**Hand-launched electric fixed-wing survey drone**

**Why**
- Our crews inspect power lines, crops and flood banks from fields with no runway. Multicopters land too often, and hired aircraft cost too much.
- We build and repair our own field equipment and need 40 aircraft a year.

**Use**
- One person throws it, with no launcher.
- It lands on its belly in grass or stubble. Parked on flat ground, the camera must clear the ground by at least 100 mm.
- It flies in dry weather. Full control movement must be available up to 20 m/s.
- Crews change the battery and payload in the field without tools.

**Targets**
- Take-off mass: 9 kg with the standard camera.
- Payload: 1.1 kg, including camera and its mounting.
- Endurance: 2 hours.
- Structure: a 4 g pull-up.
- Camera view: from the horizon to straight down, and at least 150° to either side.
- Telemetry: 10 km over open ground, plus live video.
- Transport: no piece longer than 1.6 m once taken apart for the van.

**Must fit**
- Our standard camera: body 59 × 41 × 24 mm, 78 g, 12 V, with two M2.5 holes 30 mm apart in its back.
- Navigation lamps: red left, green right, and a white strobe.

**Cost**
- Build cost up to $6,000 without the camera.
- Tooling for the whole aircraft up to $15,000.

**Shop and suppliers**
- Our workshop machines, welds, prints, cuts and forms sheet, bonds and wires. Regular suppliers offer castings, mouldings, laminates, extrusions, springs, gears, circuit boards and stock tube.

The designer's answer:

## What the throw and the two hours demand

At 9 kg the weight is 88 N. A wing of 1.19 m² with a maximum lift coefficient near 1.3 stalls at √(2 × 88 / (1.225 × 1.19 × 1.3)) = 9.6 m/s; at 10.4 kg, with full payload, it is 10.4 m/s. A running throw into a light wind comes near that, and the motor must supply the rest. I aim for about 60 N of static thrust, two thirds of the weight.

Long endurance asks for a slender wing. A span of 3.81 m gives an aspect ratio of 12. I budget 190 W for cruise and electronics, so two hours take 380 Wh. That holds at 9 kg; as drawn, with full payload, they take 472 Wh, and a six-cell, 20 Ah polymer pack holds only 444 Wh. I choose flat lithium-ion cells instead: 25 Ah and 555 Wh in the same case, at the same 2.45 kg.

At 4 g each outer wing panel carries 85 N of net lift, the tail 47 N and a full payload 43 N.

## Choosing the layout

| Question | Chosen | Alternative | Why it loses |
|---|---|---|---|
| Wing division | 1.1 m centre, two 1.36 m outer panels | Two halves | Each is 1.9 m long; the van takes 1.6 m |
| Propeller | In front, on the boom | Behind the pod | A 483 mm disc needs two booms, and passes the thrower's hand |
| Propeller size | 19 inch | 14 inch | At equal efficiency, 60 N takes about 1.4 kW instead of 1.04 kW |
| Wing build | Hollowed foam on carbon tubes | Laminated shells | Moulds for every panel use up the tooling money over only 40 sets |
| Wing core | Hollowed | Solid | 0.029 m³ at 150 kg/m³ is 4.3 kg, nearly half the aircraft |

One 22 × 19 mm carbon tube carries the motor in front and the tail behind. It runs through the top of the pod, and the wing lies above. The payload nose sits under the tube, so it comes off without disturbing the motor.

## Carrying 4 g through a wing that comes apart

The inner spars are 23 mm outside and the outer spars 22 mm. All have a 20.3 mm bore, so one joiner diameter serves every joint.

- **Outer joints:** 85 N × 560 mm = 48 N·m. An aluminium joiner, 20 mm with a 1.5 mm wall, has a section modulus of 375 mm³ and sees 127 MPa.
- **Centre:** the cords hold the wing 75 mm from the middle, so the outer panels alone give 85 N × 1,035 mm = 88 N·m. The aluminium tube would reach 235 MPa, close to its minimum yield of 240 MPa. Hardened 42CrMo4 with a 1.2 mm wall sees 280 MPa. The inner panels add at most 11 N·m, which makes 315 MPa against a yield of about 900 MPa.
- **Boom:** 47 N at 791 mm behind the rear bracket gives 37 N·m. The lead slot just ahead of that bracket is the weak section, at roughly 130 MPa.

Two shock cords hold the wing on foam seats. Their four ends pull nearly straight down with 130 N each, 520 N in all. At 4 g the rest of the aircraft pulls with (9.7 − 3.1) × 9.81 × 4 = 259 N, and with full payload (10.4 − 3.1) × 9.81 × 4 = 286 N. Cords also give when a tip hits the ground.

## Landing on the belly, camera in front

A polypropylene foam pad, almost 130 mm deep in front, holds the aircraft 9° nose-up. At the worst pan and tilt the camera clears flat ground by 111 mm; the propeller tip clears it by 142 mm. Two cords hold the pad, and a key under the keel takes the landing drag.

The camera hangs below the nose in a two-axis gimbal on four rubber dampers. Above each damper stands a 33 mm aluminium spacer. Without these, the deep rear part of the nose would cover the lens by 32 mm in a level view 150° to the left. It pans ±170° and tilts from +10° to −90°, with hard stops to save the leads. Each motor gives 0.05 N·m continuously. At 4 g, 120 g sitting 5 mm off its axis needs 0.024 N·m.

## Motor and control forces

The 280 rpm/V motor gives 0.034 N·m per ampere. At 49 A that is about 1.6 N·m after losses, above its 1.3 N·m rating but below its 1.7 N·m peak. Full throttle is therefore for the moments after the throw and the first climb. Two ball bearings carry the shaft, and a collar on it takes the thrust.

Full deflection at 20 m/s, with a hinge-moment coefficient of 0.2 to 0.25, needs:

| Surface | Needed, N·m | Horn lever / servo arm, mm | Available continuously, N·m |
|---|---|---|---|
| Aileron | 0.54 | 36 / 22 | 0.82 |
| Elevator | 0.28 | 42 / 22 | 0.95 |
| Rudder | 0.09 | 22 / 22 | 0.50 |

One servo type, 0.5 N·m continuous with metal gears, serves all four. Only the ailerons need the long horn for torque. The elevator's horn is tall because its servo lies above the tailplane.

## Making forty sets without costly moulds

| Pieces | Material | Process | What it asks of the shape |
|---|---|---|---|
| Pod and nose halves | ASA, 1.1 mm | Thermoforming, routing | 3° draft, split on the centre plane |
| Frames, floor, tray, nose deck | Plywood, 3 mm | Laser | Tabs and slots |
| Wing cores, tail, control surfaces | Rigid foam | Routing | Pockets with cutter radii |
| Wing undersides | Birch plywood, 0.5 mm | Laser | Flat lower surface |
| Root boxes, ribs, tail mount, brackets, horns, gimbal yoke | PA12 | Powder printing | Openings for loose powder |
| Motor mount, propeller driver, nut, peg caps, gimbal spacers | Aluminium 6061-T6 | Turning | Round bodies |
| Joiners | 42CrMo4; 6061-T6 | Tube bending | One bend each |
| Belly pad; wing seats | Polypropylene foam | Routing; laser | Simple outlines |
| Power board | FR4 | Board maker | Four layers |

The flat-bottomed wing section lets a thin plywood sheet close the routed hollows without a mould. ASA also lets radio waves through, so the telemetry aerial can lie inside the flank.

Carbon tubes, motors, servos, battery, radios, autopilot, hinges and standard fasteners are bought.

## Leads, assembly and service

Battery current runs through a 60 A fuse and an arming plug to the motor controller. Pulling the plug stops the propeller but leaves the servos alive. The three motor leads run inside the boom. Tail leads share it and end in a plug, with slack folded inside the tail mount. Wing leads lie beside the spars and have plugs at the root and panel joints.

Frames, tray and floor are bonded first, then the electronics go on. The boom slides through two clamps and the pod halves close round the frames. Motor, tail, battery, nose and wing follow.

In the field, once the arming plug is out, four rubber bands release the nose from its two pins and plug. The battery then slides out forwards after one thumb screw. A side door with eight screws opens onto the electronics. One screw and one plug free the tail.

## Check against the brief

The lighter wing foam, whose density the proof load must settle, is not yet in the model that follows. It holds up the release of the series.

- **Forty a year, $6,000 build, $15,000 tooling:** not costed; part prices, workshop hours and tool quotes must be added up before release. Forming, routing and printing instead of laminating and moulding serve these aims.
- **9 kg:** missed. I estimate 9.7 kg with the standard camera and 10.4 kg with full payload. At least 0.7 kg must come off: the wing needs a foam lighter than 150 kg/m³, as light as the 4 g proof load allows. The tail keeps its foam, since weight lost there would move the balance point forward.
- **1.1 kg payload:** to be tested. It moves the balance point forward to an estimated 22–25% of the chord. Up to 100 g of washers on the tailplane brings back about 3%.
- **Two hours:** not yet shown, because 190 W is a budget; a drag sum and a cruise test must confirm it. With power rising as mass to the 1.5, 10.4 kg needs 236 W. Two hours then take 472 Wh and leave 555 − 472 = 83 Wh. A minute at full throttle after the throw takes 18 Wh of these, and the rest lasts 16 minutes for the landing. At 9.7 kg two hours take 2 × 190 × (9.7 / 9)^1.5 = 425 Wh and leave 130 Wh.
- **4 g:** to be tested. The joiners pass at 9 kg. The boom's 130 MPa, raised by the notch at its slot, must be compared with the tube maker's strength; printed pieces, foam and bonds need a proof load. With up to 0.35 kg less foam to weigh it down, each outer panel carries 85 + 0.35 × 9.81 × 4 = 99 N, and a full payload adds 0.7 × 9.81 × 4 × 0.41 / 1.19 = 9 N. The outer joiner then sees 161 MPa and the centre one about 390 MPa; both still pass.
- **Throw by one person, grass landing:** to be tested. A stumbling thrower could fall into the propeller, so the autopilot must keep it still until 0.3 s after the push of the throw has ended, and for as long as the pitot tube reads less than 7 m/s. This logic isn't in the model yet. Without any lift, 0.3 s costs ½ × 9.81 × 0.3² = 0.44 m. The test must show the height really lost and, first with the propeller off, that a run or a stumble with the aircraft in hand doesn't start the motor. Stubble taller than 111 mm can strike the camera: the buyer must give its height, which may call for a deeper pad.
- **Camera clearance:** met, 111 mm. With the camera below the belly, a pad 100 mm deep would leave only 81 mm.
- **Camera view:** met, except straight ahead. The travel is ±170° and +10° to −90°. The spacers put the top of the lens 177 + 33 = 210 mm below the boom's axis and the belly lies at 209 mm, so at 150° to the left the whole lens looks level under the deep rear part of the nose. Above the horizon the nose still shows there. Looking straight ahead, the camera sees through the propeller disc. This stays open: the buyer must say whether blades may cross that picture; if not, longer spacers and a deeper pad must lower the camera.
- **Full control at 20 m/s:** met by calculation; the ailerons have the least reserve.
- **Tool-free battery and payload change:** not fully met. Battery and nose need no tool, but the washers that trim a full payload need an M4 thumb screw, which isn't in the model yet.
- **10 km telemetry and live video:** to be tested, once a link budget has settled the ground aerials.
- **Van length:** met. The longest piece, pod with boom, is 1.42 m.
- **Standard camera and lamps:** met.
- **Dry weather:** met. The pod is vented and the motors are unsealed, so rain stays excluded.

design.py (build123d, millimetres) builds the pieces and their assembly, and ends with product, the parts list, where each made piece names the folder of its shop programs. Its other words: bodies: what moves as one, the first standing still; joins: how the copies of a body hold; joints: a tree, each at 0 in the pose drawn; stops: copies that meet at the end of a range; loops: pins that close a linkage; cables: drawn only; order: each copy with the way it comes from, and how far; show: about six seconds of the product at work; yearly: how many are made in a year; spec: the ratings, loads, sizes and flows of such a product; drives: what moves each axis; tools: tool points with their payload; balances: it walks, flies, swims or balances. Part 1 of 4:

FILE: design.py
"""Hand-launched electric fixed-wing drone with a pod, one carbon tube, a three-panel wing and a camera nose.

Airframe coordinates: x aft from the tip of the propeller nut, y toward the right wing, z up from the tube's axis.
A "side" is +1 on the right and -1 on the left.
"""
import functools
from math import acos, atan, cos, degrees, hypot, radians, sin, sqrt, tan

from build123d import *


LEFT, RIGHT = -1, 1
SIDES = (LEFT, RIGHT)
GLUE = 0.1  # bond line
LOW, HIGH = (Align.CENTER, Align.CENTER, Align.MIN), (Align.CENTER, Align.CENTER, Align.MAX)

HALF_WIDTH = 70
SHEET, WALL, DRAFT, SHELL_GLUE = 1.5, 1.1, 3, 0.15
NOSE_JOINT, BELLY, DECK, BILL = 348, -209, -38, -106
# Corners of the side view: on the seam, on the flat flank, fullness along x and z, length of the rounding
FUSELAGE = [
    ((130, BILL), (205, -92), (2, 6), 12),
    ((134, -72), (208, -84), (2, 3), 16),
    ((202, DECK), (245, -70), (2, 3), 70),
    ((415, DECK), (482, -70), (3, 3), 10),
    ((417, 44), (496, 22), (3, 6), 34),
    ((492, 44), (520, 22), (3, 6), 25),
    ((555, 36), (570, 18), (3, 6), 25),
    ((830, 26), (775, 10), (2, 6), 30),
    ((948, 24), (800, 8), (1, 6), 12),
    ((946, -32), (798, -32), (1, 2), 20),
    ((880, -163), (780, -165), (1, 2), 48),
    ((797, BELLY), (752, -193), (2, 6), 45),
    ((286, BELLY), (328, -193), (3, 6), 52),
    ((264, BILL), (312, -92), (3, 6), 8),
]
COLLAR = dict(x0=962, x1=978, d0=39, d1=38, z=2, edge=7)
FLARE = [(950, 21, -23, 22), (935, 25, -35, 23), (920, 30, -46, 23), (890, 38, -54, 23)]  # blends the collar into the pod: x, half width, bottom, top
HATCH = (505, 815, 40)  # under the wing: from, to, half width
GIMBAL_WINDOW = (168, 226, 30)
STRIP, STRIP_WIDTH, STRIP_ENDS = 1.2, 30, dict(chin=236, crown=900, tail=-50)  # lap strips inside the seam between the halves
STROBE_AT, STROBE_LEAN, LAMP_D = (846, -182), 29, 10
SWITCH_AT, SWITCH_SLOT, SWITCH_SCREWS = (673, -4), (16, 6), 28
BOX_AT, BOX, BOX_SCREWS, BOX_LAMP_X = (593, -39), (96, 48, 20), (86, 38), 25
# The right flank has the arming plug and a vented service door
ARMING_AT, POWER_WINDOW, POWER_SCREWS, POWER_FLANGE = (510, -49), (13, 24), 34, 2.5  # XT90 panel socket
DOOR_AT, DOOR_WINDOW, DOOR_LAP, DOOR_SHEET, DOOR_FRAME, DOOR_BOSS = (652, -49), (238, 76), 10, 1, 2, (8, 5.5)
VENTS, VENT = [(x + 12 * k, 16) for x in (-105, 81) for k in range(3)], (6, 26)

# Pegs for the cords and bands, each a rod through both flanks
PEG_D, PEG_LENGTH, CAP_D, CAP_HEIGHT, CAP_SOCKET, CAP_ROUND = 8, 172, 15, 8, 6, 3
PEGS = {"wing front": (473, -22), "wing rear": (837, -22), "upper": (410, -97), "pad front": (424, -190), "pad rear": (763, -191), "nose": (335, -115)}
CORD_D, CORD_Y, PAD_CORD_D, PAD_CORD_Y, BAND_D, BAND_Y = 8, 75, 6, 77.5, 4, (76, 72.5)
SEAT_Y, SEAT_WIDTH = 48, 10
CORD_LOOP, PAD_CORD_LOOP = 24, 14  # the straight part of each end loop, so that it passes over a cap
SEAT = [(497, 37), (560, 29.5), (828, 19.5), (828, 33.5), (520, 44), (497, 51)]

# Chassis of slotted plywood
PLY, SLOT_PLAY, TAB, TAB_Y = 3, 0.2, 24, 30
FORE_X, MID_X, KEEL_X, AFT_X = 486, 640, 730, 821
FLOOR_Z, FLOOR_WIDTH, BAY_HEIGHT = -185, 104, 68
TRAY_Z, TRAY_WIDTH, TONGUE = -100, 120, (47, 44)
RAIL_FOOT, RAIL_TAB = 2, (5, 14)  # the rails carry the wing seats
BRACKET_LENGTH, BRACKET_FLANGE, BRACKET_BORE, BRACKET_SCREWS = 23, 4, 22.2, [(y, z) for y in (-21, 21) for z in (-9, -37)]
CLAMP_D, CLAMP_LENGTH, CLAMP_ROOT, CLAMP_SLIT, CLAMP_EARS, CLAMP_SCREW, CLAMP_FLATS = 29, 21, 6, 1.5, (12, 22), (14, -17.5), 28
NOSE_PINS, NOSE_PLUG_Z, NOSE_DECK = [(-46, -72), (46, -72)], -72, (160, -101)
NOSE_PIN, DOUBLER = (6, 20), (20, 6)  # each pin is bonded through the nose's bulkhead and a doubler
KNEE, KNEE_Y, KNEE_TABS = (56, 70), 56, ((329, 339), (-165, -135))  # under the nose's deck: its tabs into deck and bulkhead

# Equipment: length, width and height, and where each stands
BATTERY, BATTERY_X, BATTERY_BOSS, BATTERY_PLAY, GUIDE_PLAY, GUIDE_LEAD = (200, 90, 64), 442, 4, 0.5, 0.15, (14, 1.5)
HANDLE, HANDLE_BAR, HANDLE_LUG, LATCH_X, LATCH_TONGUE = (2, 76, 52), (28, 7, 10), (26, 20, 4), 326, 28
BLIND_NUT, THUMB_SCREW, GROMMET, SOCKET_FUNNEL = (5.5, 14, 1), (16, 3.5, 8, 9.5, 12), (5, 8, 1.5), 1.5
CONTROLLER, CONTROLLER_AT = (62, 36, 18), (549, 32)
SENSOR, SENSOR_AT = (40, 26, 12), (545, -40)
PILOT, PILOT_X, PILOT_PLATE, PILOT_DAMPERS = (82, 50, 16), 657, (92, 74, 2), (78, 62)
RECEIVER, RECEIVER_AT = (44, 18, 12), (657, 49)
AIRSPEED, AIRSPEED_AT = (26, 18, 12), (630, -49)
GPS, GPS_X = (36, 36, 12), 848
DIPOLE, DIPOLE_AT = (12, 120, 1), (700, -100)
MODEM, PROCESSOR, PROCESSOR_X, PROCESSOR_LEADS = (66, 28, 9), (50, 60, 22), 303, (312, 48)
DAMPER, PLUG = (10, 18), (20, 8, 14)
BOARD, BOARD_X, BOARD_SCREWS, STANDOFF = (100, 76, 1.6), 764, (92, 68), 8
JACKS = {"supply": (-43, 0), "pilot": (-29, -33), "left wing": (-8, -33), "rudder": (10, -33), "modem": (26, -33), "nose": (-29, 33),
         "right wing": (-8, 33), "elevator": (10, 33), "video": (26, 33), "strobe": (45, 0)}

# Tube and motor
TUBE_D, TUBE_BORE, TUBE_FRONT, TUBE_END, TUBE_HOLE = 22, 19, 128, 1425, 22.6
COLLAR_HOLE = 28  # the boom flexes 1.5 in it at 4 g, and stays clear of the shell
LEAD_SLOT, MOTOR_SLOT, LINER, MOTOR_SLOT_X, POD_SLOTS_X, VIDEO_SLOT_X = (46, 10), (46, 13), 0.8, 192, (545, 775), 1186
SLEEVE_X, SLEEVE_LENGTH, SLEEVE_D, SLEEVE_WALL, FERRULE = 149, 78, 25, 1.4, 20
MOTOR_X, MOTOR_D, MOTOR_LENGTH, MOTOR_BASE, MOTOR_CAP, MOTOR_SHAFT, MOTOR_BOLTS = 115, 50, 47, 8, 9, 6, 30
MOUNT_D, MOUNT_FLANGE, MOUNT_NECK, MOUNT_LENGTH, MOUNT_BORE, MOUNT_PIN_X = 46, 4, 26, 45, 10, 139
DRIVER_D, DRIVER_LENGTH, DRIVER_BOLTS, DRIVER_SEAT, STUD, STUD_LENGTH, STUD_THREAD = 28, 21, 19, 6, 8, 29, 15
HUB, WASHER, NUT = (30, 16), (16, 1.6), dict(d=18, tip=9, straight=12, length=27, drilled=17, tapped=14, bar=22)
MOUNT_SPOTFACE, DRIVER_COUNTERBORE, SHAFT_PILOT, STUD_PITCH, TAP_DRILL, TOMMY_BAR = 8, 6, 4, 1.25, 6.8, 3
PROP_PITCH = 254  # 19 x 10 inch
BLADE = [(10, 17, 10), (30, 23, 8), (55, 33, 6), (85, 38, 5), (125, 35, 4), (170, 27, 3), (210, 18, 2), (233, 11, 1.4), (241, 4, 1)]  # radius, chord, thickness

# Belly pad of expanded polypropylene; its two cords hold it on, and a key keeps it from sliding aft
PITCH = 9  # the sole's slope, and so the attitude on the ground
PAD_FRONT, PAD_LENGTH, PAD_DEPTH, PAD_SKIRT, PAD_EDGE = 350, 436, 130, 11, 10
PAD_FRONT_LEAN, PAD_REAR_LEAN = 14, 100  # how far each end draws in over the full depth
PAD_WIDTH, PAD_SOLE_WIDTH, PAD_TROUGH, PAD_SQUEEZE = 100, 72, (76, 2), 1
PAD_HOLES, PAD_HOLE = {"pad front": (27, -66), "pad rear": (396, -16)}, 10  # for the cords, far enough from the ends not to break out
# From, to and depth of the hollows; the ribs between them stand under the frames
PAD_HOLLOWS, PAD_HOLLOW_WIDTH = [(46, 132, 86), (143, 196, 76), (207, 286, 62), (297, 376, 47)], 64
PAD_HOLLOW_CORNER = 18
PAD_KEY, PAD_KEY_WALL, PAD_KEY_PLAY, PAD_KEY_LEAD = (44, 10), 3, 0.5, 1  # length, and depth below the keel
PAD_KEY_BED = 0.25  # filled epoxy takes up the waves of the formed shell

WING_X, WING_Z, INCIDENCE = 495, 42, 2
ROOT_CHORD, TIP_CHORD, TIP_SWEEP = 335, 268, 85
INNER_SPAN, OUTER_SPAN, TIP_ROUND = 550, 1364, 20
INNER_DIHEDRAL, OUTER_DIHEDRAL = 2.5, 4
# A Clark Y section in per cent of the chord, from its flat underside
NOSE_HEIGHT, FLAT_FROM, EDGE_HEIGHT = 3.5, 8, 0.6
UPPER = [(1.25, 5.45), (5, 7.9), (10, 9.6), (20, 11.36), (30, 11.7), (40, 11.4), (50, 10.5), (60, 9.15), (80, 5.3)]
LOWER = [(1, 1.75), (4, 0.4)]
AILERON_X, AILERON_Y, AILERON_SWEEP, AILERON_LENGTH, AILERON_HORN = 228, 250, 1.2, 958, 365
TIP_LAMP, PITOT_Y, PITOT_Z, PITOT_D, STUB_X = (222, 1326), 490, 11, 6, 42
FAIRING = [(-14, 16, 0, 18), (-10, 26, -6, 26), (2, 34, -9, 33), (22, 36, -8, 38), (52, 32, -3, 41), (80, 16, 14, 41)]  # x, width, bottom, top
# Inside the wing
RIB, SKIN, WING_SKIN, SKIN_FROM, ROOF, CORNER, REAR_SPAR, RIDGE = 3, 2, 0.5, 6, 3, 6.5, 18, 28
TERRACES = [(9, 86, 3.9), (9, 76, 6.1), (9, 67, 7.9)]  # from, to, and the section's height there, in per cent
FRONT_TERRACES, REAR_TERRACES = [(9, 9.1), (14, 10.4)], [(60, 9.1), (54, 9.8), (48, 10.7), (41, 11.3)]  # on either side of the ridge that the spar is bonded to
INNER_BAYS = [(92, 294), (302, 505)]
OUTER_BAYS = [(45, 232), (240, 410), (418, 598), (678, 850), (858, 1030), (1038, 1218), (1226, 1334)]
ROOT_BOX, ROOT_WALL, ROOT_CELLS, ROOT_EDGE, ROOT_LIP = 84, 1, [(3, 52), (53.5, 75), (76.5, 83)], 311, (333.5, 1.2, 5, 66)  # a rib stands over the seat and one under the cord
ROOT_HEEL, ROOT_HEEL_Y = (55, 4), SEAT_Y + SEAT_WIDTH + 2  # a wedge beside the seat thickens the trailing edge under the cord: length, depth
ROOT_KEYS, ROOT_KEY_Y, ROOT_KEY = [(15, 22), (316, 1)], HATCH[2] - 5, (8, 15)  # they drop into the corners of the hatch
RIB_WINDOWS, ROOT_WINDOWS = [(42, 16, 18), (150, 18, 22), (182, 16, 20), (268, 8.5, 9)], [(118, 19, 24), (210, 14.5, 18), (238, 12, 14)]  # x, z, diameter
SPAR_X, SPAR_Z, SPAR_SWEEP, SPAR_SLEEVE, SPAR_START = 84, 17, 3, 1.3, 1.4
INNER_SPAR_D, INNER_SPAR, OUTER_SPAR_D, OUTER_SPAR, OUTER_SLOT, SPAR_BORE = 23, 545, 22, 1300, 1305, 20.3
JOINER_D, JOINER_LEG, JOINER_BEND, JOINER_CHAMFER, CENTRE_JOINER_WALL, OUTER_JOINER_WALL = 20, 140, 120, 0.5, 1.2, 1.5
PIN_X, PIN_Z, PIN_D, PIN_LENGTH, PIN_BLOCK, PIN_FLOAT, LOCK_Y, LOCK_SEAT, LOCK_GROOVE = 232, 13, 8, 64, (24, 34, 20), 0.7, 18, 2, (5, 4.6)
PLUG_X, PLUG_Z, PLUG_WELL = 114, 13, (32, 21)
ROOT_Y, ROOT_PLUG_X, COUPLINGS_X, COUPLING, LEAD_WAY = 24, 118, (144, 155), (6, 20), ((104, 162), (70, 108), 23)

TAIL_THICK, TAIL_EDGE, TAIL_ROOF = 20, 2, 2
FIN_X, FIN_Z, FIN_HEIGHT, FIN_SWEEP, FIN_NOSE, FIN_ROUND, FIN_NOTCH = 1330, 34, 386, 141, 50, 12, (276, 18)
RUDDER_X, RUDDER_Z, RUDDER_HORN, FIN_END, FIN_LEAN = 1585, (90, 332), 246, 1667, 12
FIN_BAYS, FIN_RODS, FIN_ROD_D, FIN_ROD, FIN_LEAD_X = [(18, 92), (122, 152), (228, 356)], (135, 222), 8, (22, 108), 108
STAB_X, STAB_Z, STAB_SEMISPAN, STAB_SWEEP, STAB_NOSE, STAB_ROUND = 1540, -2, 450, 126, 45, 12
STAB_BAYS, STAB_SPAR_X, STAB_SPAR = [(28, 140), (148, 260), (268, 380)], 180, (10, 780)
STAB_BOX, STAB_BOX_WIDTH, STAB_BOX_WALL, BALLAST_X = (58, 192), 40, 1.2, 162  # a full nose payload is trimmed by up to 100 g of washers on the box
ELEVATOR_X, TAIL_END, ELEVATOR_HORN = 1750, 1830, -11
STAB_SCREWS, STAB_PLATE, STAB_SLEEVE = (1613, 1663), (68, 16, 2.5), 10
TAIL_MOUNT = [(1330, 36, -17, 19, 17), (1400, 36, -17, 19, 17), (1470, 37, -17, 20, 16), (1540, 38, -14, 23, 11), (1610, 40, -4, 23, 5), (1682, 34, 0, 23, 5)]  # x, width, bottom, top, corner
MOUNT_WALL, TAIL_PIN_X, STUB_SEAM_X = 2, 1362, 1432
TAIL_SOCKET, TAIL_PLUG, TAIL_TONGUE, PLUG_WAY = 16, (14, 14), (10, 8), 10  # a servo's plug passes every hole on its way
POUCH = [(1152, 25, -12.5, 12.5, 12), (1174, 28, -13, 29, 9), (1275, 28, -13, 29, 9)]
VIDEO, VIDEO_Z, AERIAL_AT, AERIAL_END = (70, 20, 12), 19, (1288, -18), -59

# Linkages: x aft from the hinge line, z out of the face that carries the horn
HINGE_GAP, END_GAP, BEVEL, HINGE_DEPTH, HINGE_D, HINGE_LEG = 1, 2, 25, 10, 4, 16
AILERON_HINGES, RUDDER_HINGES, ELEVATOR_HINGES = (50, 336, 622, 908), (25, 110, 217), (-390, -140, 140, 390)
# Bays in the surfaces, measured from the horn: their spans, and the rear edge and depth of each terrace
AILERON_BAYS, ELEVATOR_BAYS = ([(-527, -273), (-241, -25), (45, 299)], [(34, 14.5), (62, 8.5)]), ([(-365, -143), (-115, -18), (18, 137), (165, 387)], [(30, 10.5), (50, 6)])
BAY_FRONT, LEDGE = 13, 5
SERVO, SERVO_AXIS, SERVO_NECK, SERVO_LUGS, SERVO_LUG_Y, SERVO_LEAD_Y, SERVO_PLUG = (30, 35, 10), 7, 4, (-27, 11), -21, -34, (7, 8, 4)
ARM, LINK, BLADE_THICK, HORN_EYE, AILERON_EYE, ELEVATOR_EYE, ELEVATOR_SERVO_X = 22, 55, 3, 12, 26, 32, 1643
HORN_BASE, HORN_PEGS, HORN_PEG, HORN_BUSH = (7, 39, 20, 1.5), (14, 32), (4, 6), (3, 2.05)
WELL, WELL_AT, WELL_SCREWS, WELL_FLOOR, COVER, ARM_SLOT = (72, 56), (-7, -22), (62, 46), 1.2, (76, 60, 1.5), 32

# Camera gimbal
PAN_X, TILT_AT, GIMBAL_MOTOR, STATOR_BOLTS, ROTOR_BOLTS, GIMBAL_BORE = 177, (179, -216), (28, 18), 16, 12, 5
GIMBAL_SPACER = (8, 33)  # diameter and length; puts the whole lens below the belly, so that it can look aft
TILT_Y = -13  # camera and tilt motor balance about the pan axis
PAN_RANGE, TILT_RANGE, PAN_STOP, PAN_LUG, TILT_STOP, TILT_GROOVE = 170, (-90, 10), 21, (6, 10), 11, (3.4, 3)
IMU, CAMERA_JACK_AT, LEAD_GAP = (12, 14, 3), (22, -9), 3.6
TILT_SEAT = 7.02  # for a bonded bearing 683
GIMBAL_PLATE, GIMBAL_DAMPERS, GIMBAL_BOARD, GIMBAL_BOARD_X = (152, 228, 58, 2), [(x, y) for x in (178, 216) for y in (-22, 22)], (36, 26, 9), 210
CAMERA, LENS, CRADLE_Y, CRADLE_WALL, CAMERA_SCREWS, YOKE = (24, 59, 41), (24, 12, -12, -6), (-35, 35), 2, (-15, 15), (4, 3, 4)

# Heads and inserts of the standard fasteners: across, high
CAP_HEAD = {2: (3.8, 2), 3: (5.5, 3), 4: (7, 4)}
BUTTON_HEAD = {2.5: (4.7, 1.4), 3: (5.7, 1.65)}
CLEAR = {2: 2.4, 2.2: 2.6, 2.5: 2.9, 3: 3.4, 4: 4.5}
PIN_HOLE, PILOT_HOLE, INSERT, SMALL_INSERT = {3: 3.1, 4: 4.1}, 1.7, (5, 6), (4, 4)

# ---------------------------------------------------------------- worked-out sizes and frames
TRAY_TOP, FLOOR_TOP = TRAY_Z + PLY, FLOOR_Z + PLY
STOP_X, BATTERY_Z, RAIL_Y = BATTERY_X + BATTERY[0] / 2 + BATTERY_BOSS + POWER_FLANGE + GROMMET[2], FLOOR_TOP + BATTERY[2] / 2, SEAT_Y + SEAT_WIDTH / 2
BATTERY_FRONT = BATTERY_X - BATTERY[0] / 2
DOOR = tuple(size + 2 * DOOR_LAP for size in DOOR_WINDOW)
DOOR_SCREWS = [(k * (DOOR[0] - DOOR_LAP) / 6, side * (DOOR[1] - DOOR_LAP) / 2) for k in (-3, -1, 1, 3) for side in SIDES]
GIMBAL_Z = NOSE_DECK[1] - GIMBAL_SPACER[1] - DAMPER[1] - GIMBAL_PLATE[3]
YOKE_Z = GIMBAL_Z - GIMBAL_MOTOR[1]
TILT_STATOR_Y = CRADLE_Y[1] + GIMBAL_MOTOR[1]
PLATFORM_Z = TAIL_MOUNT[-1][3]
RUDDER_WEDGE, ELEVATOR_WEDGE = (degrees(atan((TAIL_THICK - TAIL_EDGE) / 2 / c)) for c in (FIN_END - RUDDER_X, TAIL_END - ELEVATOR_X))
OUTER_KINK = degrees(acos(cos(radians(OUTER_DIHEDRAL)) * cos(radians(SPAR_SWEEP))))
# The right outer panel's frame in the inner panel's coordinates, then the aileron's frames in the outer panel's
JOINT = Pos(0, INNER_SPAN, 0) * Rot(OUTER_DIHEDRAL, 0, 0)
AILERON_LINE = Pos(AILERON_X, AILERON_Y, HINGE_DEPTH) * Rot(0, 0, -AILERON_SWEEP)
AILERON_LINK = AILERON_LINE * Pos(0, AILERON_HORN, 0) * Rot(180, 0, 0)
# In the fin's coordinates
RUDDER_LINE = Pos(RUDDER_X - FIN_X, RUDDER_Z[0] - FIN_Z, 0)
RUDDER_LINK = RUDDER_LINE * Pos(0, RUDDER_HORN - RUDDER_Z[0], 0)


def at_joint(x, z, side=RIGHT):
    """A frame on the face between the panels, in the outer panel's coordinates, with y along its spar."""
    return Pos(x, side * z * tan(radians(OUTER_DIHEDRAL / 2)), z) * Rot(0, 0, -side * SPAR_SWEEP)


def horn_seat(wedge):
    return Pos(0, 0, HINGE_DEPTH) * Rot(0, wedge, 0)


def servo_seat(wedge):
    """The servo's axis, so that its arm stands upright one link ahead of the horn's eye."""
    return Pos((horn_seat(wedge) * Pos(0, 0, HORN_EYE)).position - Vector(LINK, 0, ARM))


# ---------------------------------------------------------------- outer bodies

def inset(points, by):
    """A clockwise polygon with each side moved inward."""
    moved = []
    for before, p, after in zip(points[-1:] + points, points, points[1:] + points[:1]):
        a, b = (p - before).normalized(), (after - p).normalized()
        moved.append(p + Vector(a.Y + b.Y, -a.X - b.X) * by / (1 + a.dot(b)))
    return moved


def contour(share, wall):
    """The fuselage's side view at a share of its half width, or that of the room inside the wall."""
    outside = [Vector(*row[0]) for row in FUSELAGE]
    seam, drafted = inset(outside, wall), inset(outside, wall + share * HALF_WIDTH * tan(radians(DRAFT)))
    points = []
    for p, (_, flank, fullness, _) in zip(drafted, FUSELAGE):
        points.append(Vector(*(a + (b - a) * (1 - sqrt(1 - share ** n)) for a, b, n in zip(p, flank, fullness))))
    bends = []
    for k, row in enumerate(FUSELAGE):
        ends = []
        for j in (k - 1, (k + 1) % len(points)):
            side = outside[j] - outside[k]
            reach = min(row[3], 0.48 * side.length) - (seam[k] - outside[k]).dot(side.normalized())
            ends.append(points[k] + (points[j] - points[k]) * reach / (seam[j] - seam[k]).length)
        bends.append(Edge.make_bezier(ends[0], points[k], ends[1]))
    straights = [Edge.make_line(a @ 1, b @ 0) for a, b in zip(bends, bends[1:] + bends[:1])]
    return Plane.XZ.offset(share * (HALF_WIDTH - wall)) * Wire([e for pair in zip(bends, straights) for e in pair])


@functools.cache
def fuselage(wall=0):
    """The left half of nose and pod as one body; with a wall, the room inside it."""
    with BuildPart() as half:
        add(Solid.make_loft([contour(sin(radians(a)), wall) for a in range(0, 91, 10)]))
        r = COLLAR["d0"] / 2
        for x, width, z0, z1 in [(COLLAR["x0"], r, COLLAR["z"] - r, COLLAR["z"] + r), *FLARE]:
            with BuildSketch(Plane.YZ.offset(x)):
                with Locations((0, (z0 + z1) / 2)):
                    Ellipse(width - wall, (z1 - z0) / 2 - wall)
        add(loft(mode=Mode.PRIVATE).split(Plane.XZ))
        with BuildSketch(Plane.XY.offset(COLLAR["z"])) as collar:
            x1 = COLLAR["x1"] - wall
            Polygon((COLLAR["x0"], 0), (COLLAR["x0"], wall - COLLAR["d0"] / 2), (x1, wall - COLLAR["d1"] / 2), (x1, 0), align=None)
            fillet(collar.vertices().group_by(Axis.X)[-1].sort_by(Axis.Y)[0], COLLAR["edge"] - wall)
        add(revolve(axis=Axis((0, 0, COLLAR["z"]), (1, 0, 0)), mode=Mode.PRIVATE).split(Plane.XZ))
    return half.part


def aerofoil(y, x0, chord, thin=1):
    """The wing's section at a station; thin draws it in toward its chord line."""
    def at(x, z):
        middle = NOSE_HEIGHT + (EDGE_HEIGHT / 2 - NOSE_HEIGHT) * x / 100
        rise = (z - middle) * (thin + (1 - thin) * (x / 100) ** 8)
        return Vector(x0 + x * chord / 100, y, (middle + rise) * chord / 100)

    nose, flat, foot, edge = at(0, NOSE_HEIGHT), at(FLAT_FROM, 0), at(100, 0), at(100, EDGE_HEIGHT)
    upper, lower = [(0, NOSE_HEIGHT), *UPPER, (100, EDGE_HEIGHT)], [(0, NOSE_HEIGHT), *LOWER, (FLAT_FROM, 0)]
    curves = []
    for table, way, leaving in ((upper, 1, edge - at(96, 1.6)), (lower, -1, (foot - flat) * 4 / (100 - FLAT_FROM))):
        last = table[-1][0]
        rates = [Vector(0, 0, way * thin * chord * (0.175 if way > 0 else 0.052)), leaving * last / 2]
        curves.append(Edge.make_spline([at(*p) for p in table], rates, parameters=[sqrt(x / last) for x, _ in table], scale=False))
    return Wire([curves[0], Edge.make_line(edge, foot), Edge.make_line(foot, flat), curves[1]])


def rounding(length):
    """Stations of a rounded tip: how far out, how thin, and how far the leading edge has drawn back."""
    return [(length * sin(radians(a)) / sin(radians(72)), cos(radians(a)), 1 - cos(radians(a))) for a in range(0, 73, 18)]


def outer_station(y):
    """Leading edge and chord of the outer panel."""
    return TIP_SWEEP * y / OUTER_SPAN, ROOT_CHORD + (TIP_CHORD - ROOT_CHORD) * y / OUTER_SPAN


def handed(shape, side):
    """The right wing's shape, or its mirror image for the left."""
    return shape if side == RIGHT else shape.mirror(Plane.XZ)


@functools.cache
def inner_body():
    with BuildPart() as body:
        add(Solid.make_loft([aerofoil(y, 0, ROOT_CHORD) for y in (ROOT_BOX, INNER_SPAN - RIB)], ruled=True))
    return body.part


@functools.cache
def outer_body():
    y = OUTER_SPAN - TIP_ROUND
    x0, chord = outer_station(y)
    with BuildPart() as body:
        add(Solid.make_loft([aerofoil(RIB, *outer_station(RIB)), aerofoil(y, x0, chord)], ruled=True))
        add(Solid.make_loft([aerofoil(y + out, x0 + back * TIP_ROUND / 2, chord - back * TIP_ROUND / 2, thin) for out, thin, back in rounding(TIP_ROUND)]))
    return body.part


def tail_section(y, x0, nose, hinge, end=None, thin=1):
    """An elliptic nose, flat sides to the hinge line and, if it has an end, a wedge behind it."""
    half, edges = TAIL_THICK / 2 * thin, []
    for way in (1, -1):
        shoulder = (x0 + nose, y, way * half)
        edges.append(Edge.make_bezier((x0, y, 0), (x0, y, way * half), shoulder, weights=[1, sqrt(0.5), 1]))
        edges.append(Edge.make_line(shoulder, (hinge, y, way * half)))
        if end:
            edges.append(Edge.make_line((hinge, y, way * half), (end, y, way * TAIL_EDGE / 2)))
    x, z = (end, TAIL_EDGE / 2) if end else (hinge, half)
    return Wire(edges + [Edge.make_line((x, y, z), (x, y, -z))])


@functools.cache
def fin_body():
    """Lying flat: x aft from the foot of the leading edge, y up the fin."""
    y, rest = FIN_HEIGHT - FIN_ROUND, (FIN_NOSE, RUDDER_X - FIN_X, FIN_END - FIN_X)
    x0 = FIN_SWEEP * y / FIN_HEIGHT
    with BuildPart() as body:
        add(Solid.make_loft([tail_section(0, 0, *rest), tail_section(y, x0, *rest)], ruled=True))
        add(Solid.make_loft([tail_section(y + out, x0 + out * FIN_SWEEP / FIN_HEIGHT + back * FIN_ROUND, *rest, thin) for out, thin, back in rounding(FIN_ROUND)]))
        split(bisect_by=Plane((FIN_END - FIN_X, 0, 0), z_dir=(-FIN_HEIGHT, -FIN_LEAN, 0)))
    return body.part


@functools.cache
def stab_body(end=None):
    """The tailplane up to its hinge line or, with an end, the elevator's wedge as well."""
    y, hinge = STAB_SEMISPAN - STAB_ROUND, ELEVATOR_X - STAB_X - (0 if end else HINGE_GAP)
    x0 = STAB_SWEEP * y / STAB_SEMISPAN
    with BuildPart() as body:
        add(Solid.make_loft([tail_section(0, 0, STAB_NOSE, hinge, end), tail_section(y, x0, STAB_NOSE, hinge, end)], ruled=True))
        add(Solid.make_loft([tail_section(y + out, x0 + out * STAB_SWEEP / STAB_SEMISPAN + back * STAB_ROUND, STAB_NOSE, hinge, end, thin) for out, thin, back in rounding(STAB_ROUND)]))
        mirror(about=Plane.XZ)
    return body.part


def rod(a, b, d):
    """A plain cylinder from a to b."""
    a, b = Vector(a), Vector(b)
    return Solid.make_cylinder(d / 2, (b - a).length, Plane(a, z_dir=b - a))


def brick(x, y, z):
    """A plain block between the limits given for each axis."""
    return Solid.make_box(x[1] - x[0], y[1] - y[0], z[1] - z[0], Plane((x[0], y[0], z[0])))


def rounded(points, radius=CORNER):
    """A face within a polygon, with the corners that a cutter leaves."""
    with BuildSketch() as sketch:
        Polygon(*points, align=None)
        fillet(sketch.vertices(), radius)
    face = sketch.face()
    return face if face.normal_at().Z > 0 else -face


def oblong(x, y, radius=CORNER):
    return rounded([(x[0], y[0]), (x[1], y[0]), (x[1], y[1]), (x[0], y[1])], radius)


def sunk(face, z0, z1):
    """What a pocket of that outline takes away between two heights."""
    return Solid.extrude(Pos(0, 0, z0) * face, (0, 0, z1 - z0))


def lofted(rows, wall=0, ruled=False):
    """A body along x through rows of x, width, bottom, top and corner radius."""
    with BuildPart() as body:
        for x, width, z0, z1, corner in rows:
            with BuildSketch(Plane.YZ.offset(x)):
                with Locations((0, (z0 + z1) / 2)):
                    RectangleRounded(width - 2 * wall, z1 - z0 - 2 * wall, corner - wall)
        loft(ruled=ruled)
    return body.part


def corners(length, width):
    return [(x * length / 2, y * width / 2) for x in SIDES for y in SIDES]


def bolt_circle(d, count=4):
    return [(d / 2 * cos(radians(360 * (k + 0.5) / count)), d / 2 * sin(radians(360 * (k + 0.5) / count))) for k in range(count)]


# ---------------------------------------------------------------- pod and nose, in airframe coordinates

STROBE = Pos(STROBE_AT[0], 0, STROBE_AT[1]) * Rot(0, 180 - STROBE_LEAN, 0)
NOTCH_Z = {HATCH: (10, 55), GIMBAL_WINDOW: (BILL - 14, BILL + 11)}


@functools.cache
def half_shell():
    return fuselage() - fuselage(WALL)


def flank_holes(part, side):
    """x, z and diameter of the holes that are drilled through a flank."""
    holes = [(*at, PEG_D + GLUE) for name, at in PEGS.items() if (name == "nose") == (part == "nose")]
    if part == "pod" and side == LEFT:
        holes += [(BOX_AT[0] + x, BOX_AT[1] + z, CLEAR[2.2]) for x, z in corners(*BOX_SCREWS)] + [(BOX_AT[0] + BOX_SCREWS[0] / 2 - 2, BOX_AT[1], PLUG_WAY)]
        holes += [(SWITCH_AT[0] + way * SWITCH_SCREWS / 2, SWITCH_AT[1], CLEAR[2.5]) for way in SIDES]
    if part == "pod" and side == RIGHT:
        holes += [(ARMING_AT[0], ARMING_AT[1] + way * POWER_SCREWS / 2, CLEAR[3]) for way in SIDES]
        holes += [(DOOR_AT[0] + x, DOOR_AT[1] + z, CLEAR[3]) for x, z in DOOR_SCREWS]
    return holes


def flank_windows(side):
    """Outlines in x and z of what is routed through the pod's flank."""
    windows = [(SWITCH_AT, SWITCH_SLOT, 2.5)] if side == LEFT else [(ARMING_AT, POWER_WINDOW, 2.5), (DOOR_AT, DOOR_WINDOW, 8)]
    return [Plane.XZ * oblong((x - w / 2, x + w / 2), (z - h / 2, z + h / 2), r) for (x, z), (w, h), r in windows]


def shell(part, side):
    notch = HATCH if part == "pod" else GIMBAL_WINDOW
    with BuildPart() as piece:
        add(half_shell())
        split(bisect_by=Plane.YZ.offset(NOSE_JOINT), keep=Keep.TOP if part == "pod" else Keep.BOTTOM)
        add(brick(notch[:2], (-notch[2], 1), NOTCH_Z[notch]), mode=Mode.SUBTRACT)
        for x, z, d in flank_holes(part, side):
            add(rod((x, -HALF_WIDTH - 1, z), (x, -HALF_WIDTH / 2, z), d), mode=Mode.SUBTRACT)
        if part == "pod":
            add([rod((NOSE_JOINT, 0, 0), (AFT_X, 0, 0), TUBE_HOLE), rod((AFT_X, 0, 0), (TUBE_END, 0, 0), COLLAR_HOLE)], mode=Mode.SUBTRACT)
            add(STROBE * rod((0, 0, -12), (0, 0, 5), LAMP_D + GLUE), mode=Mode.SUBTRACT)
            for window in flank_windows(side):
                extrude(window, HALF_WIDTH + 1, dir=(0, -1, 0), mode=Mode.SUBTRACT)
    return handed(piece.part, -side)


def make_pod_left():
    return shell("pod", LEFT)


def make_pod_right():
    return shell("pod", RIGHT)


def make_nose_left():
    return shell("nose", LEFT)


def make_nose_right():
    return shell("nose", RIGHT)


@functools.cache
def beside_seam(wall):
    """The room inside a wall for half a strip's width to the left of the seam, and a little more."""
    return Solid.make_loft([contour(k * 0.6 * STRIP_WIDTH / HALF_WIDTH / 2, wall) for k in range(3)])


@functools.cache
def seam_band():
    return beside_seam(WALL + SHELL_GLUE) - beside_seam(WALL + SHELL_GLUE + STRIP)


def seam_strip(x, z, *holes):
    """Lies across the seam between limits in x and z; both halves are bonded to it."""
    with BuildPart() as strip:
        add(seam_band() & brick(x, (-STRIP_WIDTH / 2, 1), z))
        mirror(about=Plane.XZ)
        for hole in holes:
            add(hole, mode=Mode.SUBTRACT)
    return strip.part


def make_keel_strip_front():
    return seam_strip((NOSE_JOINT, MID_X + PLY / 2), (BELLY, FLOOR_Z))


def make_keel_strip_rear():
    """The strobe enters its slot with the left half."""
    r = LAMP_D / 2 + 2
    return seam_strip((MID_X + PLY / 2, COLLAR["x1"]), (BELLY, STRIP_ENDS["tail"]), STROBE * sunk(oblong((-r, r), (-STRIP_WIDTH, r), r - 1), -12, 5))


def make_crown_strip_front():
    return seam_strip((NOSE_JOINT, HATCH[0]), (TRAY_Z, WING_Z + 10), rod((NOSE_JOINT, 0, 0), (FORE_X, 0, 0), TUBE_HOLE))


def make_crown_strip_rear():
    return seam_strip((HATCH[1], STRIP_ENDS["crown"]), (0, WING_Z))


def make_nose_strip_upper():
    return seam_strip((0, NOSE_JOINT), (NOSE_DECK[1] + PLY, 0))


def make_nose_strip_lower():
    return seam_strip((STRIP_ENDS["chin"], NOSE_JOINT), (BELLY, NOSE_DECK[1]))


def socket_holes(screw_hole=CLEAR[3]):
    """The window and screw holes of a power socket that stands upright."""
    with BuildSketch() as holes:
        RectangleRounded(*POWER_WINDOW, 2.5)
        with Locations(*[(0, way * POWER_SCREWS / 2) for way in SIDES]):
            Circle(screw_hole / 2)
    return holes.sketch


def make_service_door():
    with BuildPart() as door:
        with BuildSketch():
            RectangleRounded(*DOOR, DOOR_LAP / 2)
            with Locations(*DOOR_SCREWS):
                Circle(CLEAR[3] / 2, mode=Mode.SUBTRACT)
            with Locations(*VENTS):
                SlotOverall(*VENT[::-1], rotation=90, mode=Mode.SUBTRACT)
        extrude(amount=DOOR_SHEET)
    return door.part


def make_door_frame():
    """Lies inside the flank, below z = 0; it also backs the arming socket."""
    socket_x = ARMING_AT[0] - DOOR_AT[0]
    with BuildPart() as frame:
        with BuildSketch():
            RectangleRounded(*DOOR, DOOR_LAP / 2)
            add(oblong((socket_x - 13, -DOOR_WINDOW[0] / 2), (-28, 28), 4))
            RectangleRounded(*DOOR_WINDOW, 8, mode=Mode.SUBTRACT)
            add(Pos(socket_x, 0) * socket_holes(), mode=Mode.SUBTRACT)
        extrude(amount=-DOOR_FRAME)
        with Locations(*DOOR_SCREWS):
            Cylinder(DOOR_BOSS[0] / 2, DOOR_BOSS[1], align=HIGH)
            Cylinder(SMALL_INSERT[0] / 2, DOOR_BOSS[1], align=HIGH, mode=Mode.SUBTRACT)
    return frame.part


def room_on(plane, room=None):
    """The left half of the room inside the shell where a plane cuts it, laid flat."""
    return [plane.to_local_coords(face) for face in (room or fuselage(WALL + SHELL_GLUE)).intersect(Face.make_rect(2400, 600, plane)).faces()]


def station(x):
    """The room inside the shell and its seam strips at x: across in x, up in y."""
    with BuildSketch() as outline:
        add(room_on(Plane.YZ.offset(x)))
        Rectangle(STRIP_WIDTH + 2 * SLOT_PLAY, 600, mode=Mode.SUBTRACT)
        add(room_on(Plane.YZ.offset(x), beside_seam(WALL + 2 * SHELL_GLUE + STRIP)))
        mirror(about=Plane.YZ)
    return outline.sketch


def tab_slots(z):
    with BuildSketch() as slots:
        with Locations(*[(side * TAB_Y, z + PLY / 2) for side in SIDES]):
            Rectangle(TAB + SLOT_PLAY, PLY + SLOT_PLAY)
    return slots.sketch


def battery_door():
    """Guides the battery onto its socket, and holds the floor."""
    with BuildSketch() as door:
        with Locations((0, FLOOR_Z)):
            Rectangle(BATTERY[1] + 2 * BATTERY_PLAY, BAY_HEIGHT, align=(Align.CENTER, Align.MIN))
            fillet(door.vertices().group_by(Axis.Y)[-1], 3)
            Rectangle(FLOOR_WIDTH + SLOT_PLAY, PLY + SLOT_PLAY, align=(Align.CENTER, Align.MIN))
    return door.sketch


def nose_interface(pin_hole):
    with BuildSketch() as holes:
        with Locations(*NOSE_PINS):
            Circle(pin_hole / 2)
        with Locations((0, NOSE_PLUG_Z)):
            Rectangle(PLUG[0] + 2 * GLUE, PLUG[1] + 2 * GLUE)
    return holes.sketch


def bearer_holes():
    """For the tube's bracket and the saddle rails."""
    with BuildSketch() as holes:
        Circle(CLAMP_D / 2 + SLOT_PLAY)
        Rectangle(CLAMP_EARS[0] + 2 * SLOT_PLAY, CLAMP_EARS[1] + SLOT_PLAY, align=(Align.CENTER, Align.MAX))
        with Locations(*BRACKET_SCREWS):
            Circle(CLEAR[3] / 2)
        with Locations(*[(side * RAIL_Y, sum(RAIL_TAB) / 2) for side in SIDES]):
            Rectangle(PLY + SLOT_PLAY, RAIL_TAB[1] - RAIL_TAB[0] + SLOT_PLAY)
    return holes.sketch


def make_front_frame():
    with BuildPart() as frame:
        with BuildSketch():
            add(station(NOSE_JOINT))
            add([battery_door(), nose_interface(6.25)], mode=Mode.SUBTRACT)
        extrude(amount=PLY)
    return frame.part


def make_fore_frame():
    with BuildPart() as frame:
        with BuildSketch():
            add(station(FORE_X))
            add([battery_door(), tab_slots(TRAY_Z), bearer_holes(), oblong((-54, 54), (TRAY_TOP + 9, -48), 10)], mode=Mode.SUBTRACT)
        extrude(amount=PLY)
    return frame.part


def lower_station(x):
    """A frame that hangs from the tray by two tabs."""
    with BuildSketch() as outline:
        add(station(x))
        split(bisect_by=Plane.XZ.offset(-TRAY_Z))
        with Locations(*[(side * TAB_Y, TRAY_Z + PLY / 2) for side in SIDES]):
            Rectangle(TAB, PLY)
    return outline.sketch


def make_battery_frame():
    """Stops the battery and carries the socket that it slides onto; the socket floats on two grommets."""
    with BuildPart() as frame:
        with BuildSketch():
            add(lower_station(STOP_X))
            add([tab_slots(FLOOR_Z), Pos(0, BATTERY_Z) * socket_holes(GROMMET[0])], mode=Mode.SUBTRACT)
            add([oblong(sorted((side * 18, side * 56)), (FLOOR_TOP + 10, TRAY_Z - 12), 10) for side in SIDES], mode=Mode.SUBTRACT)
        extrude(amount=PLY)
    return frame.part


def make_mid_frame():
    """Stands where the thrower grips the pod."""
    with BuildPart() as frame:
        with BuildSketch():
            add(lower_station(MID_X))
            add(oblong((-54, 54), (FLOOR_Z - 6, TRAY_Z - 12), 16), mode=Mode.SUBTRACT)
        extrude(amount=PLY)
    return frame.part


def make_keel_frame():
    """Stands over the heel of the pad, which lands first."""
    with BuildPart() as frame:
        with BuildSketch():
            add(lower_station(KEEL_X + PLY))
            add(oblong((-52, 52), (FLOOR_Z, TRAY_Z - 12), 22), mode=Mode.SUBTRACT)
        extrude(amount=PLY)
    return frame.part


@functools.cache
def make_saddle_rail():
    """Along x, up in y; its top follows the shell under the wing's seat."""
    with BuildPart() as rail:
        with BuildSketch():
            add(room_on(Plane.XZ.offset(RAIL_Y + PLY / 2)))
            add(oblong((FORE_X + PLY, AFT_X), (RAIL_FOOT, 60), 0.5), mode=Mode.INTERSECT)
            with Locations(*[(x + PLY / 2, sum(RAIL_TAB) / 2) for x in (FORE_X, AFT_X)]):
                Rectangle(PLY, RAIL_TAB[1] - RAIL_TAB[0])
        extrude(amount=PLY, dir=(0, 0, 1))
    return rail.part


def make_aft_frame():
    with BuildPart() as frame:
        with BuildSketch():
            add(station(AFT_X + PLY))
            with Locations((0, TRAY_Z + PLY / 2)):
                Rectangle(TONGUE[1] + SLOT_PLAY, PLY + SLOT_PLAY, mode=Mode.SUBTRACT)
            add([bearer_holes(), oblong((-48, 48), (TRAY_TOP + 8, -48), 10), oblong((-36, 36), (-168, TRAY_Z - 12), 14)], mode=Mode.SUBTRACT)
        extrude(amount=PLY)
    return frame.part


def make_nose_bulkhead():
    with BuildPart() as frame:
        with BuildSketch():
            add(station(NOSE_JOINT - PLY))
            add([nose_interface(NOSE_PIN[0] + GLUE), tab_slots(NOSE_DECK[1]), oblong((-47, 47), (-193, -112), 6)], mode=Mode.SUBTRACT)
            with Locations(*[(side * KNEE_Y, sum(KNEE_TABS[1]) / 2) for side in SIDES]):
                Rectangle(PLY + SLOT_PLAY, KNEE_TABS[1][1] - KNEE_TABS[1][0] + SLOT_PLAY, mode=Mode.SUBTRACT)
        extrude(amount=PLY)
    return frame.part


@functools.cache
def make_pin_doubler():
    """Lies on the front of the nose's bulkhead and lengthens a pin's seat."""
    with BuildPart() as doubler:
        with BuildSketch():
            Circle(DOUBLER[0] / 2)
            Circle((NOSE_PIN[0] + GLUE) / 2, mode=Mode.SUBTRACT)
        extrude(amount=DOUBLER[1])
    return doubler.part


@functools.cache
def make_nose_knee():
    """Along x, up in y; props the deck and takes the pull on the nose's peg."""
    x, z, ((x0, x1), (z0, z1)) = NOSE_JOINT - PLY, NOSE_DECK[1], KNEE_TABS
    with BuildPart() as knee:
        with BuildSketch():
            Polygon((x, z), (x - KNEE[0], z), (x - KNEE[0], z - 8), (x - 10, z - KNEE[1]), (x, z - KNEE[1]), align=None)
            with Locations(((x0 + x1) / 2, z + PLY / 2)):
                Rectangle(x1 - x0, PLY)
            with Locations((x + PLY / 2, (z0 + z1) / 2)):
                Rectangle(PLY, z1 - z0)
            with Locations(PEGS["nose"]):
                Circle(PEG_D / 2 + GLUE, mode=Mode.SUBTRACT)
        extrude(amount=PLY)
    return knee.part


def make_battery_floor():
    with BuildPart() as floor:
        with BuildSketch():
            add(oblong((NOSE_JOINT, STOP_X), (-FLOOR_WIDTH / 2, FLOOR_WIDTH / 2), 1))
            with Locations(*[(STOP_X + PLY / 2, side * TAB_Y) for side in SIDES]):
                Rectangle(PLY, TAB)
            add(oblong((LATCH_X - 10, NOSE_JOINT + 10), (-LATCH_TONGUE / 2, LATCH_TONGUE / 2), 5))
            with Locations((LATCH_X, 0)):
                Circle((BLIND_NUT[0] + GLUE) / 2, mode=Mode.SUBTRACT)
            add([oblong(span, (-30, 30), 12) for span in ((372, 414), (426, 470), (500, 534))], mode=Mode.SUBTRACT)
        extrude(amount=PLY)
    return floor.part


@functools.cache
def make_battery_guide():
    """Lies on the floor's right edge and leads the battery onto its socket."""
    x0, x1, inner, outer = FORE_X + PLY + SLOT_PLAY, STOP_X - SLOT_PLAY, BATTERY[1] / 2 + GUIDE_PLAY, FLOOR_WIDTH / 2
    with BuildPart() as guide:
        with BuildSketch():
            Polygon((x0, inner + GUIDE_LEAD[1]), (x0 + GUIDE_LEAD[0], inner), (x1, inner), (x1, outer), (x0, outer), align=None)
        extrude(amount=PLY)
    return guide.part


def make_battery_handle():
    """Bonded to the battery's front at x = 0; a thumb screw holds its lug to the floor."""
    (plate, width, height), (reach, bar, deep), (length, lug, thick) = HANDLE, HANDLE_BAR, HANDLE_LUG
    with BuildPart() as handle:
        with BuildSketch(Plane.XY.offset(height - deep)):
            add(oblong((-reach, reach), (-width / 2, width / 2), bar + 4))
            add(oblong((bar - reach, reach), (bar - width / 2, width / 2 - bar), 4), mode=Mode.SUBTRACT)
        extrude(amount=deep)
        extrude(oblong((-length, length), (-lug / 2, lug / 2), 5), thick)
        split(bisect_by=Plane.YZ, keep=Keep.BOTTOM)
        add(brick((-plate, 0), (-width / 2, width / 2), (0, height)))
        with Locations((LATCH_X - BATTERY_FRONT, 0)):
            Cylinder(CLEAR[4] / 2, thick, align=LOW, mode=Mode.SUBTRACT)
    return handle.part


def make_avionics_tray():
    with BuildPart() as tray:
        with BuildSketch():
            add(oblong((FORE_X + PLY, AFT_X), (-TRAY_WIDTH / 2, TRAY_WIDTH / 2), 3))
            add(oblong((AFT_X - 10, AFT_X + TONGUE[0]), (-TONGUE[1] / 2, TONGUE[1] / 2), 5))
            with Locations(*[(FORE_X + PLY / 2, side * TAB_Y) for side in SIDES]):
                Rectangle(PLY, TAB)
            with Locations(*[(x + PLY / 2, side * TAB_Y) for x in (STOP_X, MID_X, KEEL_X) for side in SIDES]):
                Rectangle(PLY + SLOT_PLAY, TAB + SLOT_PLAY, mode=Mode.SUBTRACT)
            with Locations(*[(x0 + x, y) for x0, pattern in ((PILOT_X, PILOT_DAMPERS), (BOARD_X, BOARD_SCREWS)) for x, y in corners(*pattern)]):
                Circle(CLEAR[3] / 2, mode=Mode.SUBTRACT)
            add([oblong((574, 602), (-53, -22)), oblong((KEEL_X + 12, BOARD_X + 36), (-28, 28), 12), oblong((654, 690), (-22, 22), 10), oblong((500, 542), (-20, 8), 10), oblong((576, 630), (-12, 16), 10)], mode=Mode.SUBTRACT)
        extrude(amount=PLY)
    return tray.part


def make_nose_deck():
    """Bonded to both halves of the nose along its edges."""
    with BuildPart() as deck:
        with BuildSketch():
            add(room_on(Plane.XY.offset(NOSE_DECK[1])))
            mirror(about=Plane.XZ)
            add(oblong((NOSE_DECK[0], NOSE_JOINT - PLY), (-2 * HALF_WIDTH, 2 * HALF_WIDTH)), mode=Mode.INTERSECT)
            with Locations(*[(NOSE_JOINT - PLY / 2, side * TAB_Y) for side in SIDES]):
                Rectangle(PLY, TAB)
            with Locations(*GIMBAL_DAMPERS):
                Circle(CLEAR[3] / 2, mode=Mode.SUBTRACT)
            with Locations((GIMBAL_BOARD_X, 0)):
                SlotOverall(22, 10, mode=Mode.SUBTRACT)
            with Locations(*[(PROCESSOR_LEADS[0], side * PROCESSOR_LEADS[1]) for side in SIDES]):
                SlotOverall(22, 11, mode=Mode.SUBTRACT)
            with Locations(*[(sum(KNEE_TABS[0]) / 2, side * KNEE_Y) for side in SIDES]):
                Rectangle(KNEE_TABS[0][1] - KNEE_TABS[0][0] + SLOT_PLAY, PLY + SLOT_PLAY, mode=Mode.SUBTRACT)
            add([oblong((232, 272), (-36, 36), 12), oblong((PROCESSOR_X - 16, PROCESSOR_X + 16), (-20, 20), 10)], mode=Mode.SUBTRACT)
        extrude(amount=PLY, dir=(0, 0, 1))
    return deck.part


def make_pilot_plate():
    with BuildPart() as plate:
        with BuildSketch():
            RectangleRounded(*PILOT_PLATE[:2], 6)
            with Locations(*corners(*PILOT_DAMPERS)):
                Circle(CLEAR[3] / 2, mode=Mode.SUBTRACT)
        extrude(amount=PILOT_PLATE[2])
    return plate.part


def make_power_board():
    with BuildPart() as board:
        with BuildSketch():
            Rectangle(*BOARD[:2])
            with Locations(*corners(*BOARD_SCREWS)):
                Circle(1.6, mode=Mode.SUBTRACT)
        extrude(amount=BOARD[2])
    return board.part

@functools.cache
def make_tube_bracket():
    """Stands on its frame at x = 0 with the wing's peg bonded into it. Its slit collar reaches through the frame and clamps the tube,
    which can be changed through the hatch; a cross screw in the rear one sets the tail square."""
    peg_x, peg_z = FORE_X - PEGS["wing front"][0], PEGS["wing front"][1]
    (ears, low), (x_screw, z_screw) = CLAMP_EARS, CLAMP_SCREW
    with BuildPart() as bracket:
        with BuildSketch(Plane.YZ.offset(-CLAMP_LENGTH)):
            Circle(CLAMP_D / 2)
        extrude(amount=CLAMP_LENGTH + BRACKET_LENGTH)
        add([brick((-CLAMP_LENGTH, -CLAMP_ROOT), (-ears / 2, ears / 2), (-low, 0)), brick((0, BRACKET_LENGTH), (-6, 6), (peg_z, 0))])
        with BuildSketch(Plane.YZ):
            add(oblong((-28, 28), (-43, -3), 5))
        extrude(amount=BRACKET_FLANGE)
        add([rod((peg_x, -40, peg_z), (peg_x, 40, peg_z), PEG_D + 5), brick((0, peg_x), (-28, 28), (peg_z - 2, peg_z + 2))])
        add(rod((-CLAMP_LENGTH, 0, 0), (BRACKET_LENGTH, 0, 0), BRACKET_BORE), mode=Mode.SUBTRACT)
        chamfer([e for e in bracket.edges().filter_by(GeomType.CIRCLE) if abs(e.radius - BRACKET_BORE / 2) < 0.01], 0.5)
        add(rod((peg_x, -40, peg_z), (peg_x, 40, peg_z), PEG_D + 3 * GLUE), mode=Mode.SUBTRACT)
        add([rod((0, y, z), (BRACKET_FLANGE, y, z), CLEAR[3]) for y, z in BRACKET_SCREWS], mode=Mode.SUBTRACT)
        add([brick((-CLAMP_LENGTH, -CLAMP_ROOT), (-CLAMP_SLIT / 2, CLAMP_SLIT / 2), (-low, 0)), brick((-CLAMP_ROOT, 1 - CLAMP_ROOT), (-CLAMP_D, CLAMP_D), (-low, 0))], mode=Mode.SUBTRACT)
        add([rod((-x_screw, -ears / 2, z_screw), (-x_screw, ears / 2, z_screw), CLEAR[3]), rod((-x_screw, -CLAMP_D, 0), (-x_screw, CLAMP_D, 0), PIN_HOLE[3])], mode=Mode.SUBTRACT)
        add([rod((-x_screw, side * CLAMP_FLATS / 2, 0), (-x_screw, side * CLAMP_D, 0), 9) for side in SIDES], mode=Mode.SUBTRACT)
    return bracket.part


@functools.cache
def make_peg_cap():
    with BuildPart() as cap:
        Cylinder(CAP_D / 2, CAP_HEIGHT, align=LOW)
        fillet(cap.edges().group_by(Axis.Z)[-1], CAP_ROUND)
        chamfer(cap.edges().group_by(Axis.Z)[0], 0.5)
        Cylinder((PEG_D + GLUE) / 2, CAP_SOCKET, align=LOW, mode=Mode.SUBTRACT)
    return cap.part


@functools.cache
def make_wing_seat():
    with BuildPart() as seat:
        extrude(rounded(SEAT, 1), SEAT_WIDTH)
    return seat.part


@functools.cache
def pad_body():
    """Hangs from z = 0; x runs aft from its front."""
    sole = Plane(Pos(0, 0, -PAD_DEPTH) * Rot(0, -PITCH, 0))
    with BuildPart() as pad:
        with BuildSketch(Plane.XY.offset(-PAD_SKIRT)) as top:
            with Locations((PAD_LENGTH / 2, 0)):
                RectangleRounded(PAD_LENGTH, PAD_WIDTH, 0.42 * PAD_WIDTH)
        with BuildSketch(Plane.XY.offset(-PAD_DEPTH)):
            with Locations(((PAD_LENGTH + PAD_FRONT_LEAN - PAD_REAR_LEAN) / 2, 0)):
                RectangleRounded(PAD_LENGTH - PAD_FRONT_LEAN - PAD_REAR_LEAN, PAD_SOLE_WIDTH, 0.42 * PAD_SOLE_WIDTH)
        loft(ruled=True)
        split(bisect_by=sole)
        fillet(pad.faces().filter_by(sole).sort_by(Axis.Z)[0].edges(), PAD_EDGE)
        extrude(top.sketch, PAD_SKIRT)
    return pad.part


def pad_hollows():
    return [(oblong((x0, x1), (-PAD_HOLLOW_WIDTH / 2, PAD_HOLLOW_WIDTH / 2), PAD_HOLLOW_CORNER), depth) for x0, x1, depth in PAD_HOLLOWS]


def pad_trough():
    """The hollow in the pad's top that fits the belly."""
    width, depth = PAD_TROUGH
    with BuildPart() as trough:
        with BuildSketch(Plane.YZ):
            with BuildLine():
                SagittaArc((-width / 2, 0), (width / 2, 0), -depth)
                Line((width / 2, 0), (-width / 2, 0))
            make_face()
        extrude(amount=PAD_LENGTH + 2)
    return Pos(-1, 0, 0) * trough.part


def make_belly_pad():
    with BuildPart() as pad:
        add(pad_body())
        add([pad_trough(), *(sunk(face, -depth, 0) for face, depth in pad_hollows())], mode=Mode.SUBTRACT)
        add([rod((x, -PAD_WIDTH, z), (x, PAD_WIDTH, z), PAD_HOLE) for x, z in PAD_HOLES.values()], mode=Mode.SUBTRACT)
    return pad.part


def make_pad_key():
    """Bonded with epoxy under the keel, which lies on z = 0. It stands in the front of the pad's first hollow and takes the drag of a landing."""
    (length, depth), half = PAD_KEY, PAD_HOLLOW_WIDTH / 2 - PAD_KEY_PLAY
    rise = half * tan(radians(DRAFT))
    with BuildPart() as key:
        with BuildSketch(Plane.XY.offset(-depth)) as plan:
            RectangleRounded(length, 2 * half, PAD_HOLLOW_CORNER - PAD_KEY_PLAY)
        extrude(amount=depth + rise)
        chamfer(key.edges().group_by(Axis.Z)[0], PAD_KEY_LEAD)
        with BuildSketch(Plane.XY.offset(-depth)):
            add(plan.sketch_local)
            offset(amount=-PAD_KEY_WALL)
        extrude(amount=depth - PAD_KEY_WALL, mode=Mode.SUBTRACT)
        with BuildSketch(Plane.YZ):
            Polygon((0, 0), (2 * half, 2 * rise), (-2 * half, 2 * rise), align=None)
        extrude(amount=length, both=True, mode=Mode.SUBTRACT)
    return key.part


def make_side_box():
    """Open toward the pod at z = 0; y is up."""
    length, width, depth = BOX
    with BuildPart() as box:
        with BuildSketch():
            RectangleRounded(length, width, 4)
        extrude(amount=depth)
        fillet(box.edges().group_by(Axis.Z)[-1], 2)
        with BuildSketch():
            RectangleRounded(length - 3, width - 3, 2.5)
            with Locations(*corners(length - 8, width - 8)):
                RectangleRounded(9, 9, 2.5, mode=Mode.SUBTRACT)
        extrude(amount=depth - 1.5, mode=Mode.SUBTRACT)
        with Locations(*corners(*BOX_SCREWS)):
            Cylinder(PILOT_HOLE / 2, 10, align=LOW, mode=Mode.SUBTRACT)
        add(rod((BOX_LAMP_X, 0, depth / 2), (BOX_LAMP_X, width, depth / 2), 5 + GLUE), mode=Mode.SUBTRACT)
    return box.part


# ---------------------------------------------------------------- motor mount and propeller driver, about z

def turned(profile):
    """A body of revolution from points of radius and height."""
    with BuildPart() as body:
        with BuildSketch(Plane.XZ):
            Polygon(*profile, align=None)
        revolve(axis=Axis.Z)
    return body.part


SPIGOT, MOUNT_CONE = TUBE_BORE - GLUE, TUBE_FRONT - MOTOR_X
MOUNT_OUTLINE = [(MOUNT_D / 2, 0), (MOUNT_D / 2, MOUNT_FLANGE + 1), (MOUNT_NECK / 2, MOUNT_CONE), (SPIGOT / 2, MOUNT_CONE), (SPIGOT / 2, MOUNT_LENGTH - 1), (SPIGOT / 2 - 1, MOUNT_LENGTH)]
STUD_END = DRIVER_LENGTH + STUD_LENGTH
DRIVER_OUTLINE = [(DRIVER_D / 2, 0), (DRIVER_D / 2, DRIVER_LENGTH - 0.5), (DRIVER_D / 2 - 0.5, DRIVER_LENGTH), (STUD / 2, DRIVER_LENGTH), (STUD / 2, STUD_END - 0.8), (STUD / 2 - 0.8, STUD_END)]
NUT_OUTLINE = [(NUT["d"] / 2, 0), (NUT["d"] / 2, NUT["straight"]), (NUT["tip"] / 2 + 0.4, NUT["length"] - 1), (NUT["tip"] / 2 - 0.6, NUT["length"])]


def make_motor_mount():
    with BuildPart() as mount:
        add(turned([(MOUNT_BORE / 2, 0), *MOUNT_OUTLINE, (MOUNT_BORE / 2, MOUNT_LENGTH)]))
        with Locations(*bolt_circle(MOTOR_BOLTS)):
            Cylinder(CLEAR[4] / 2, MOUNT_FLANGE, align=LOW, mode=Mode.SUBTRACT)
            with Locations((0, 0, MOUNT_FLANGE)):
                Cylinder(MOUNT_SPOTFACE / 2, MOUNT_CONE, align=LOW, mode=Mode.SUBTRACT)
        add(rod((0, -SPIGOT, MOUNT_PIN_X - MOTOR_X), (0, SPIGOT, MOUNT_PIN_X - MOTOR_X), 3), mode=Mode.SUBTRACT)  # M3
    return mount.part


def make_prop_driver():
    with BuildPart() as driver:
        add(turned([(0, 0), *DRIVER_OUTLINE, (0, STUD_END)]))
        Cylinder((MOTOR_SHAFT + GLUE) / 2, SHAFT_PILOT, align=LOW, mode=Mode.SUBTRACT)
        with Locations(*bolt_circle(DRIVER_BOLTS, 3)):
            Cylinder(CLEAR[3] / 2, DRIVER_SEAT, align=LOW, mode=Mode.SUBTRACT)
            with Locations((0, 0, DRIVER_SEAT)):
                Cylinder(DRIVER_COUNTERBORE / 2, DRIVER_LENGTH, align=LOW, mode=Mode.SUBTRACT)
    return driver.part
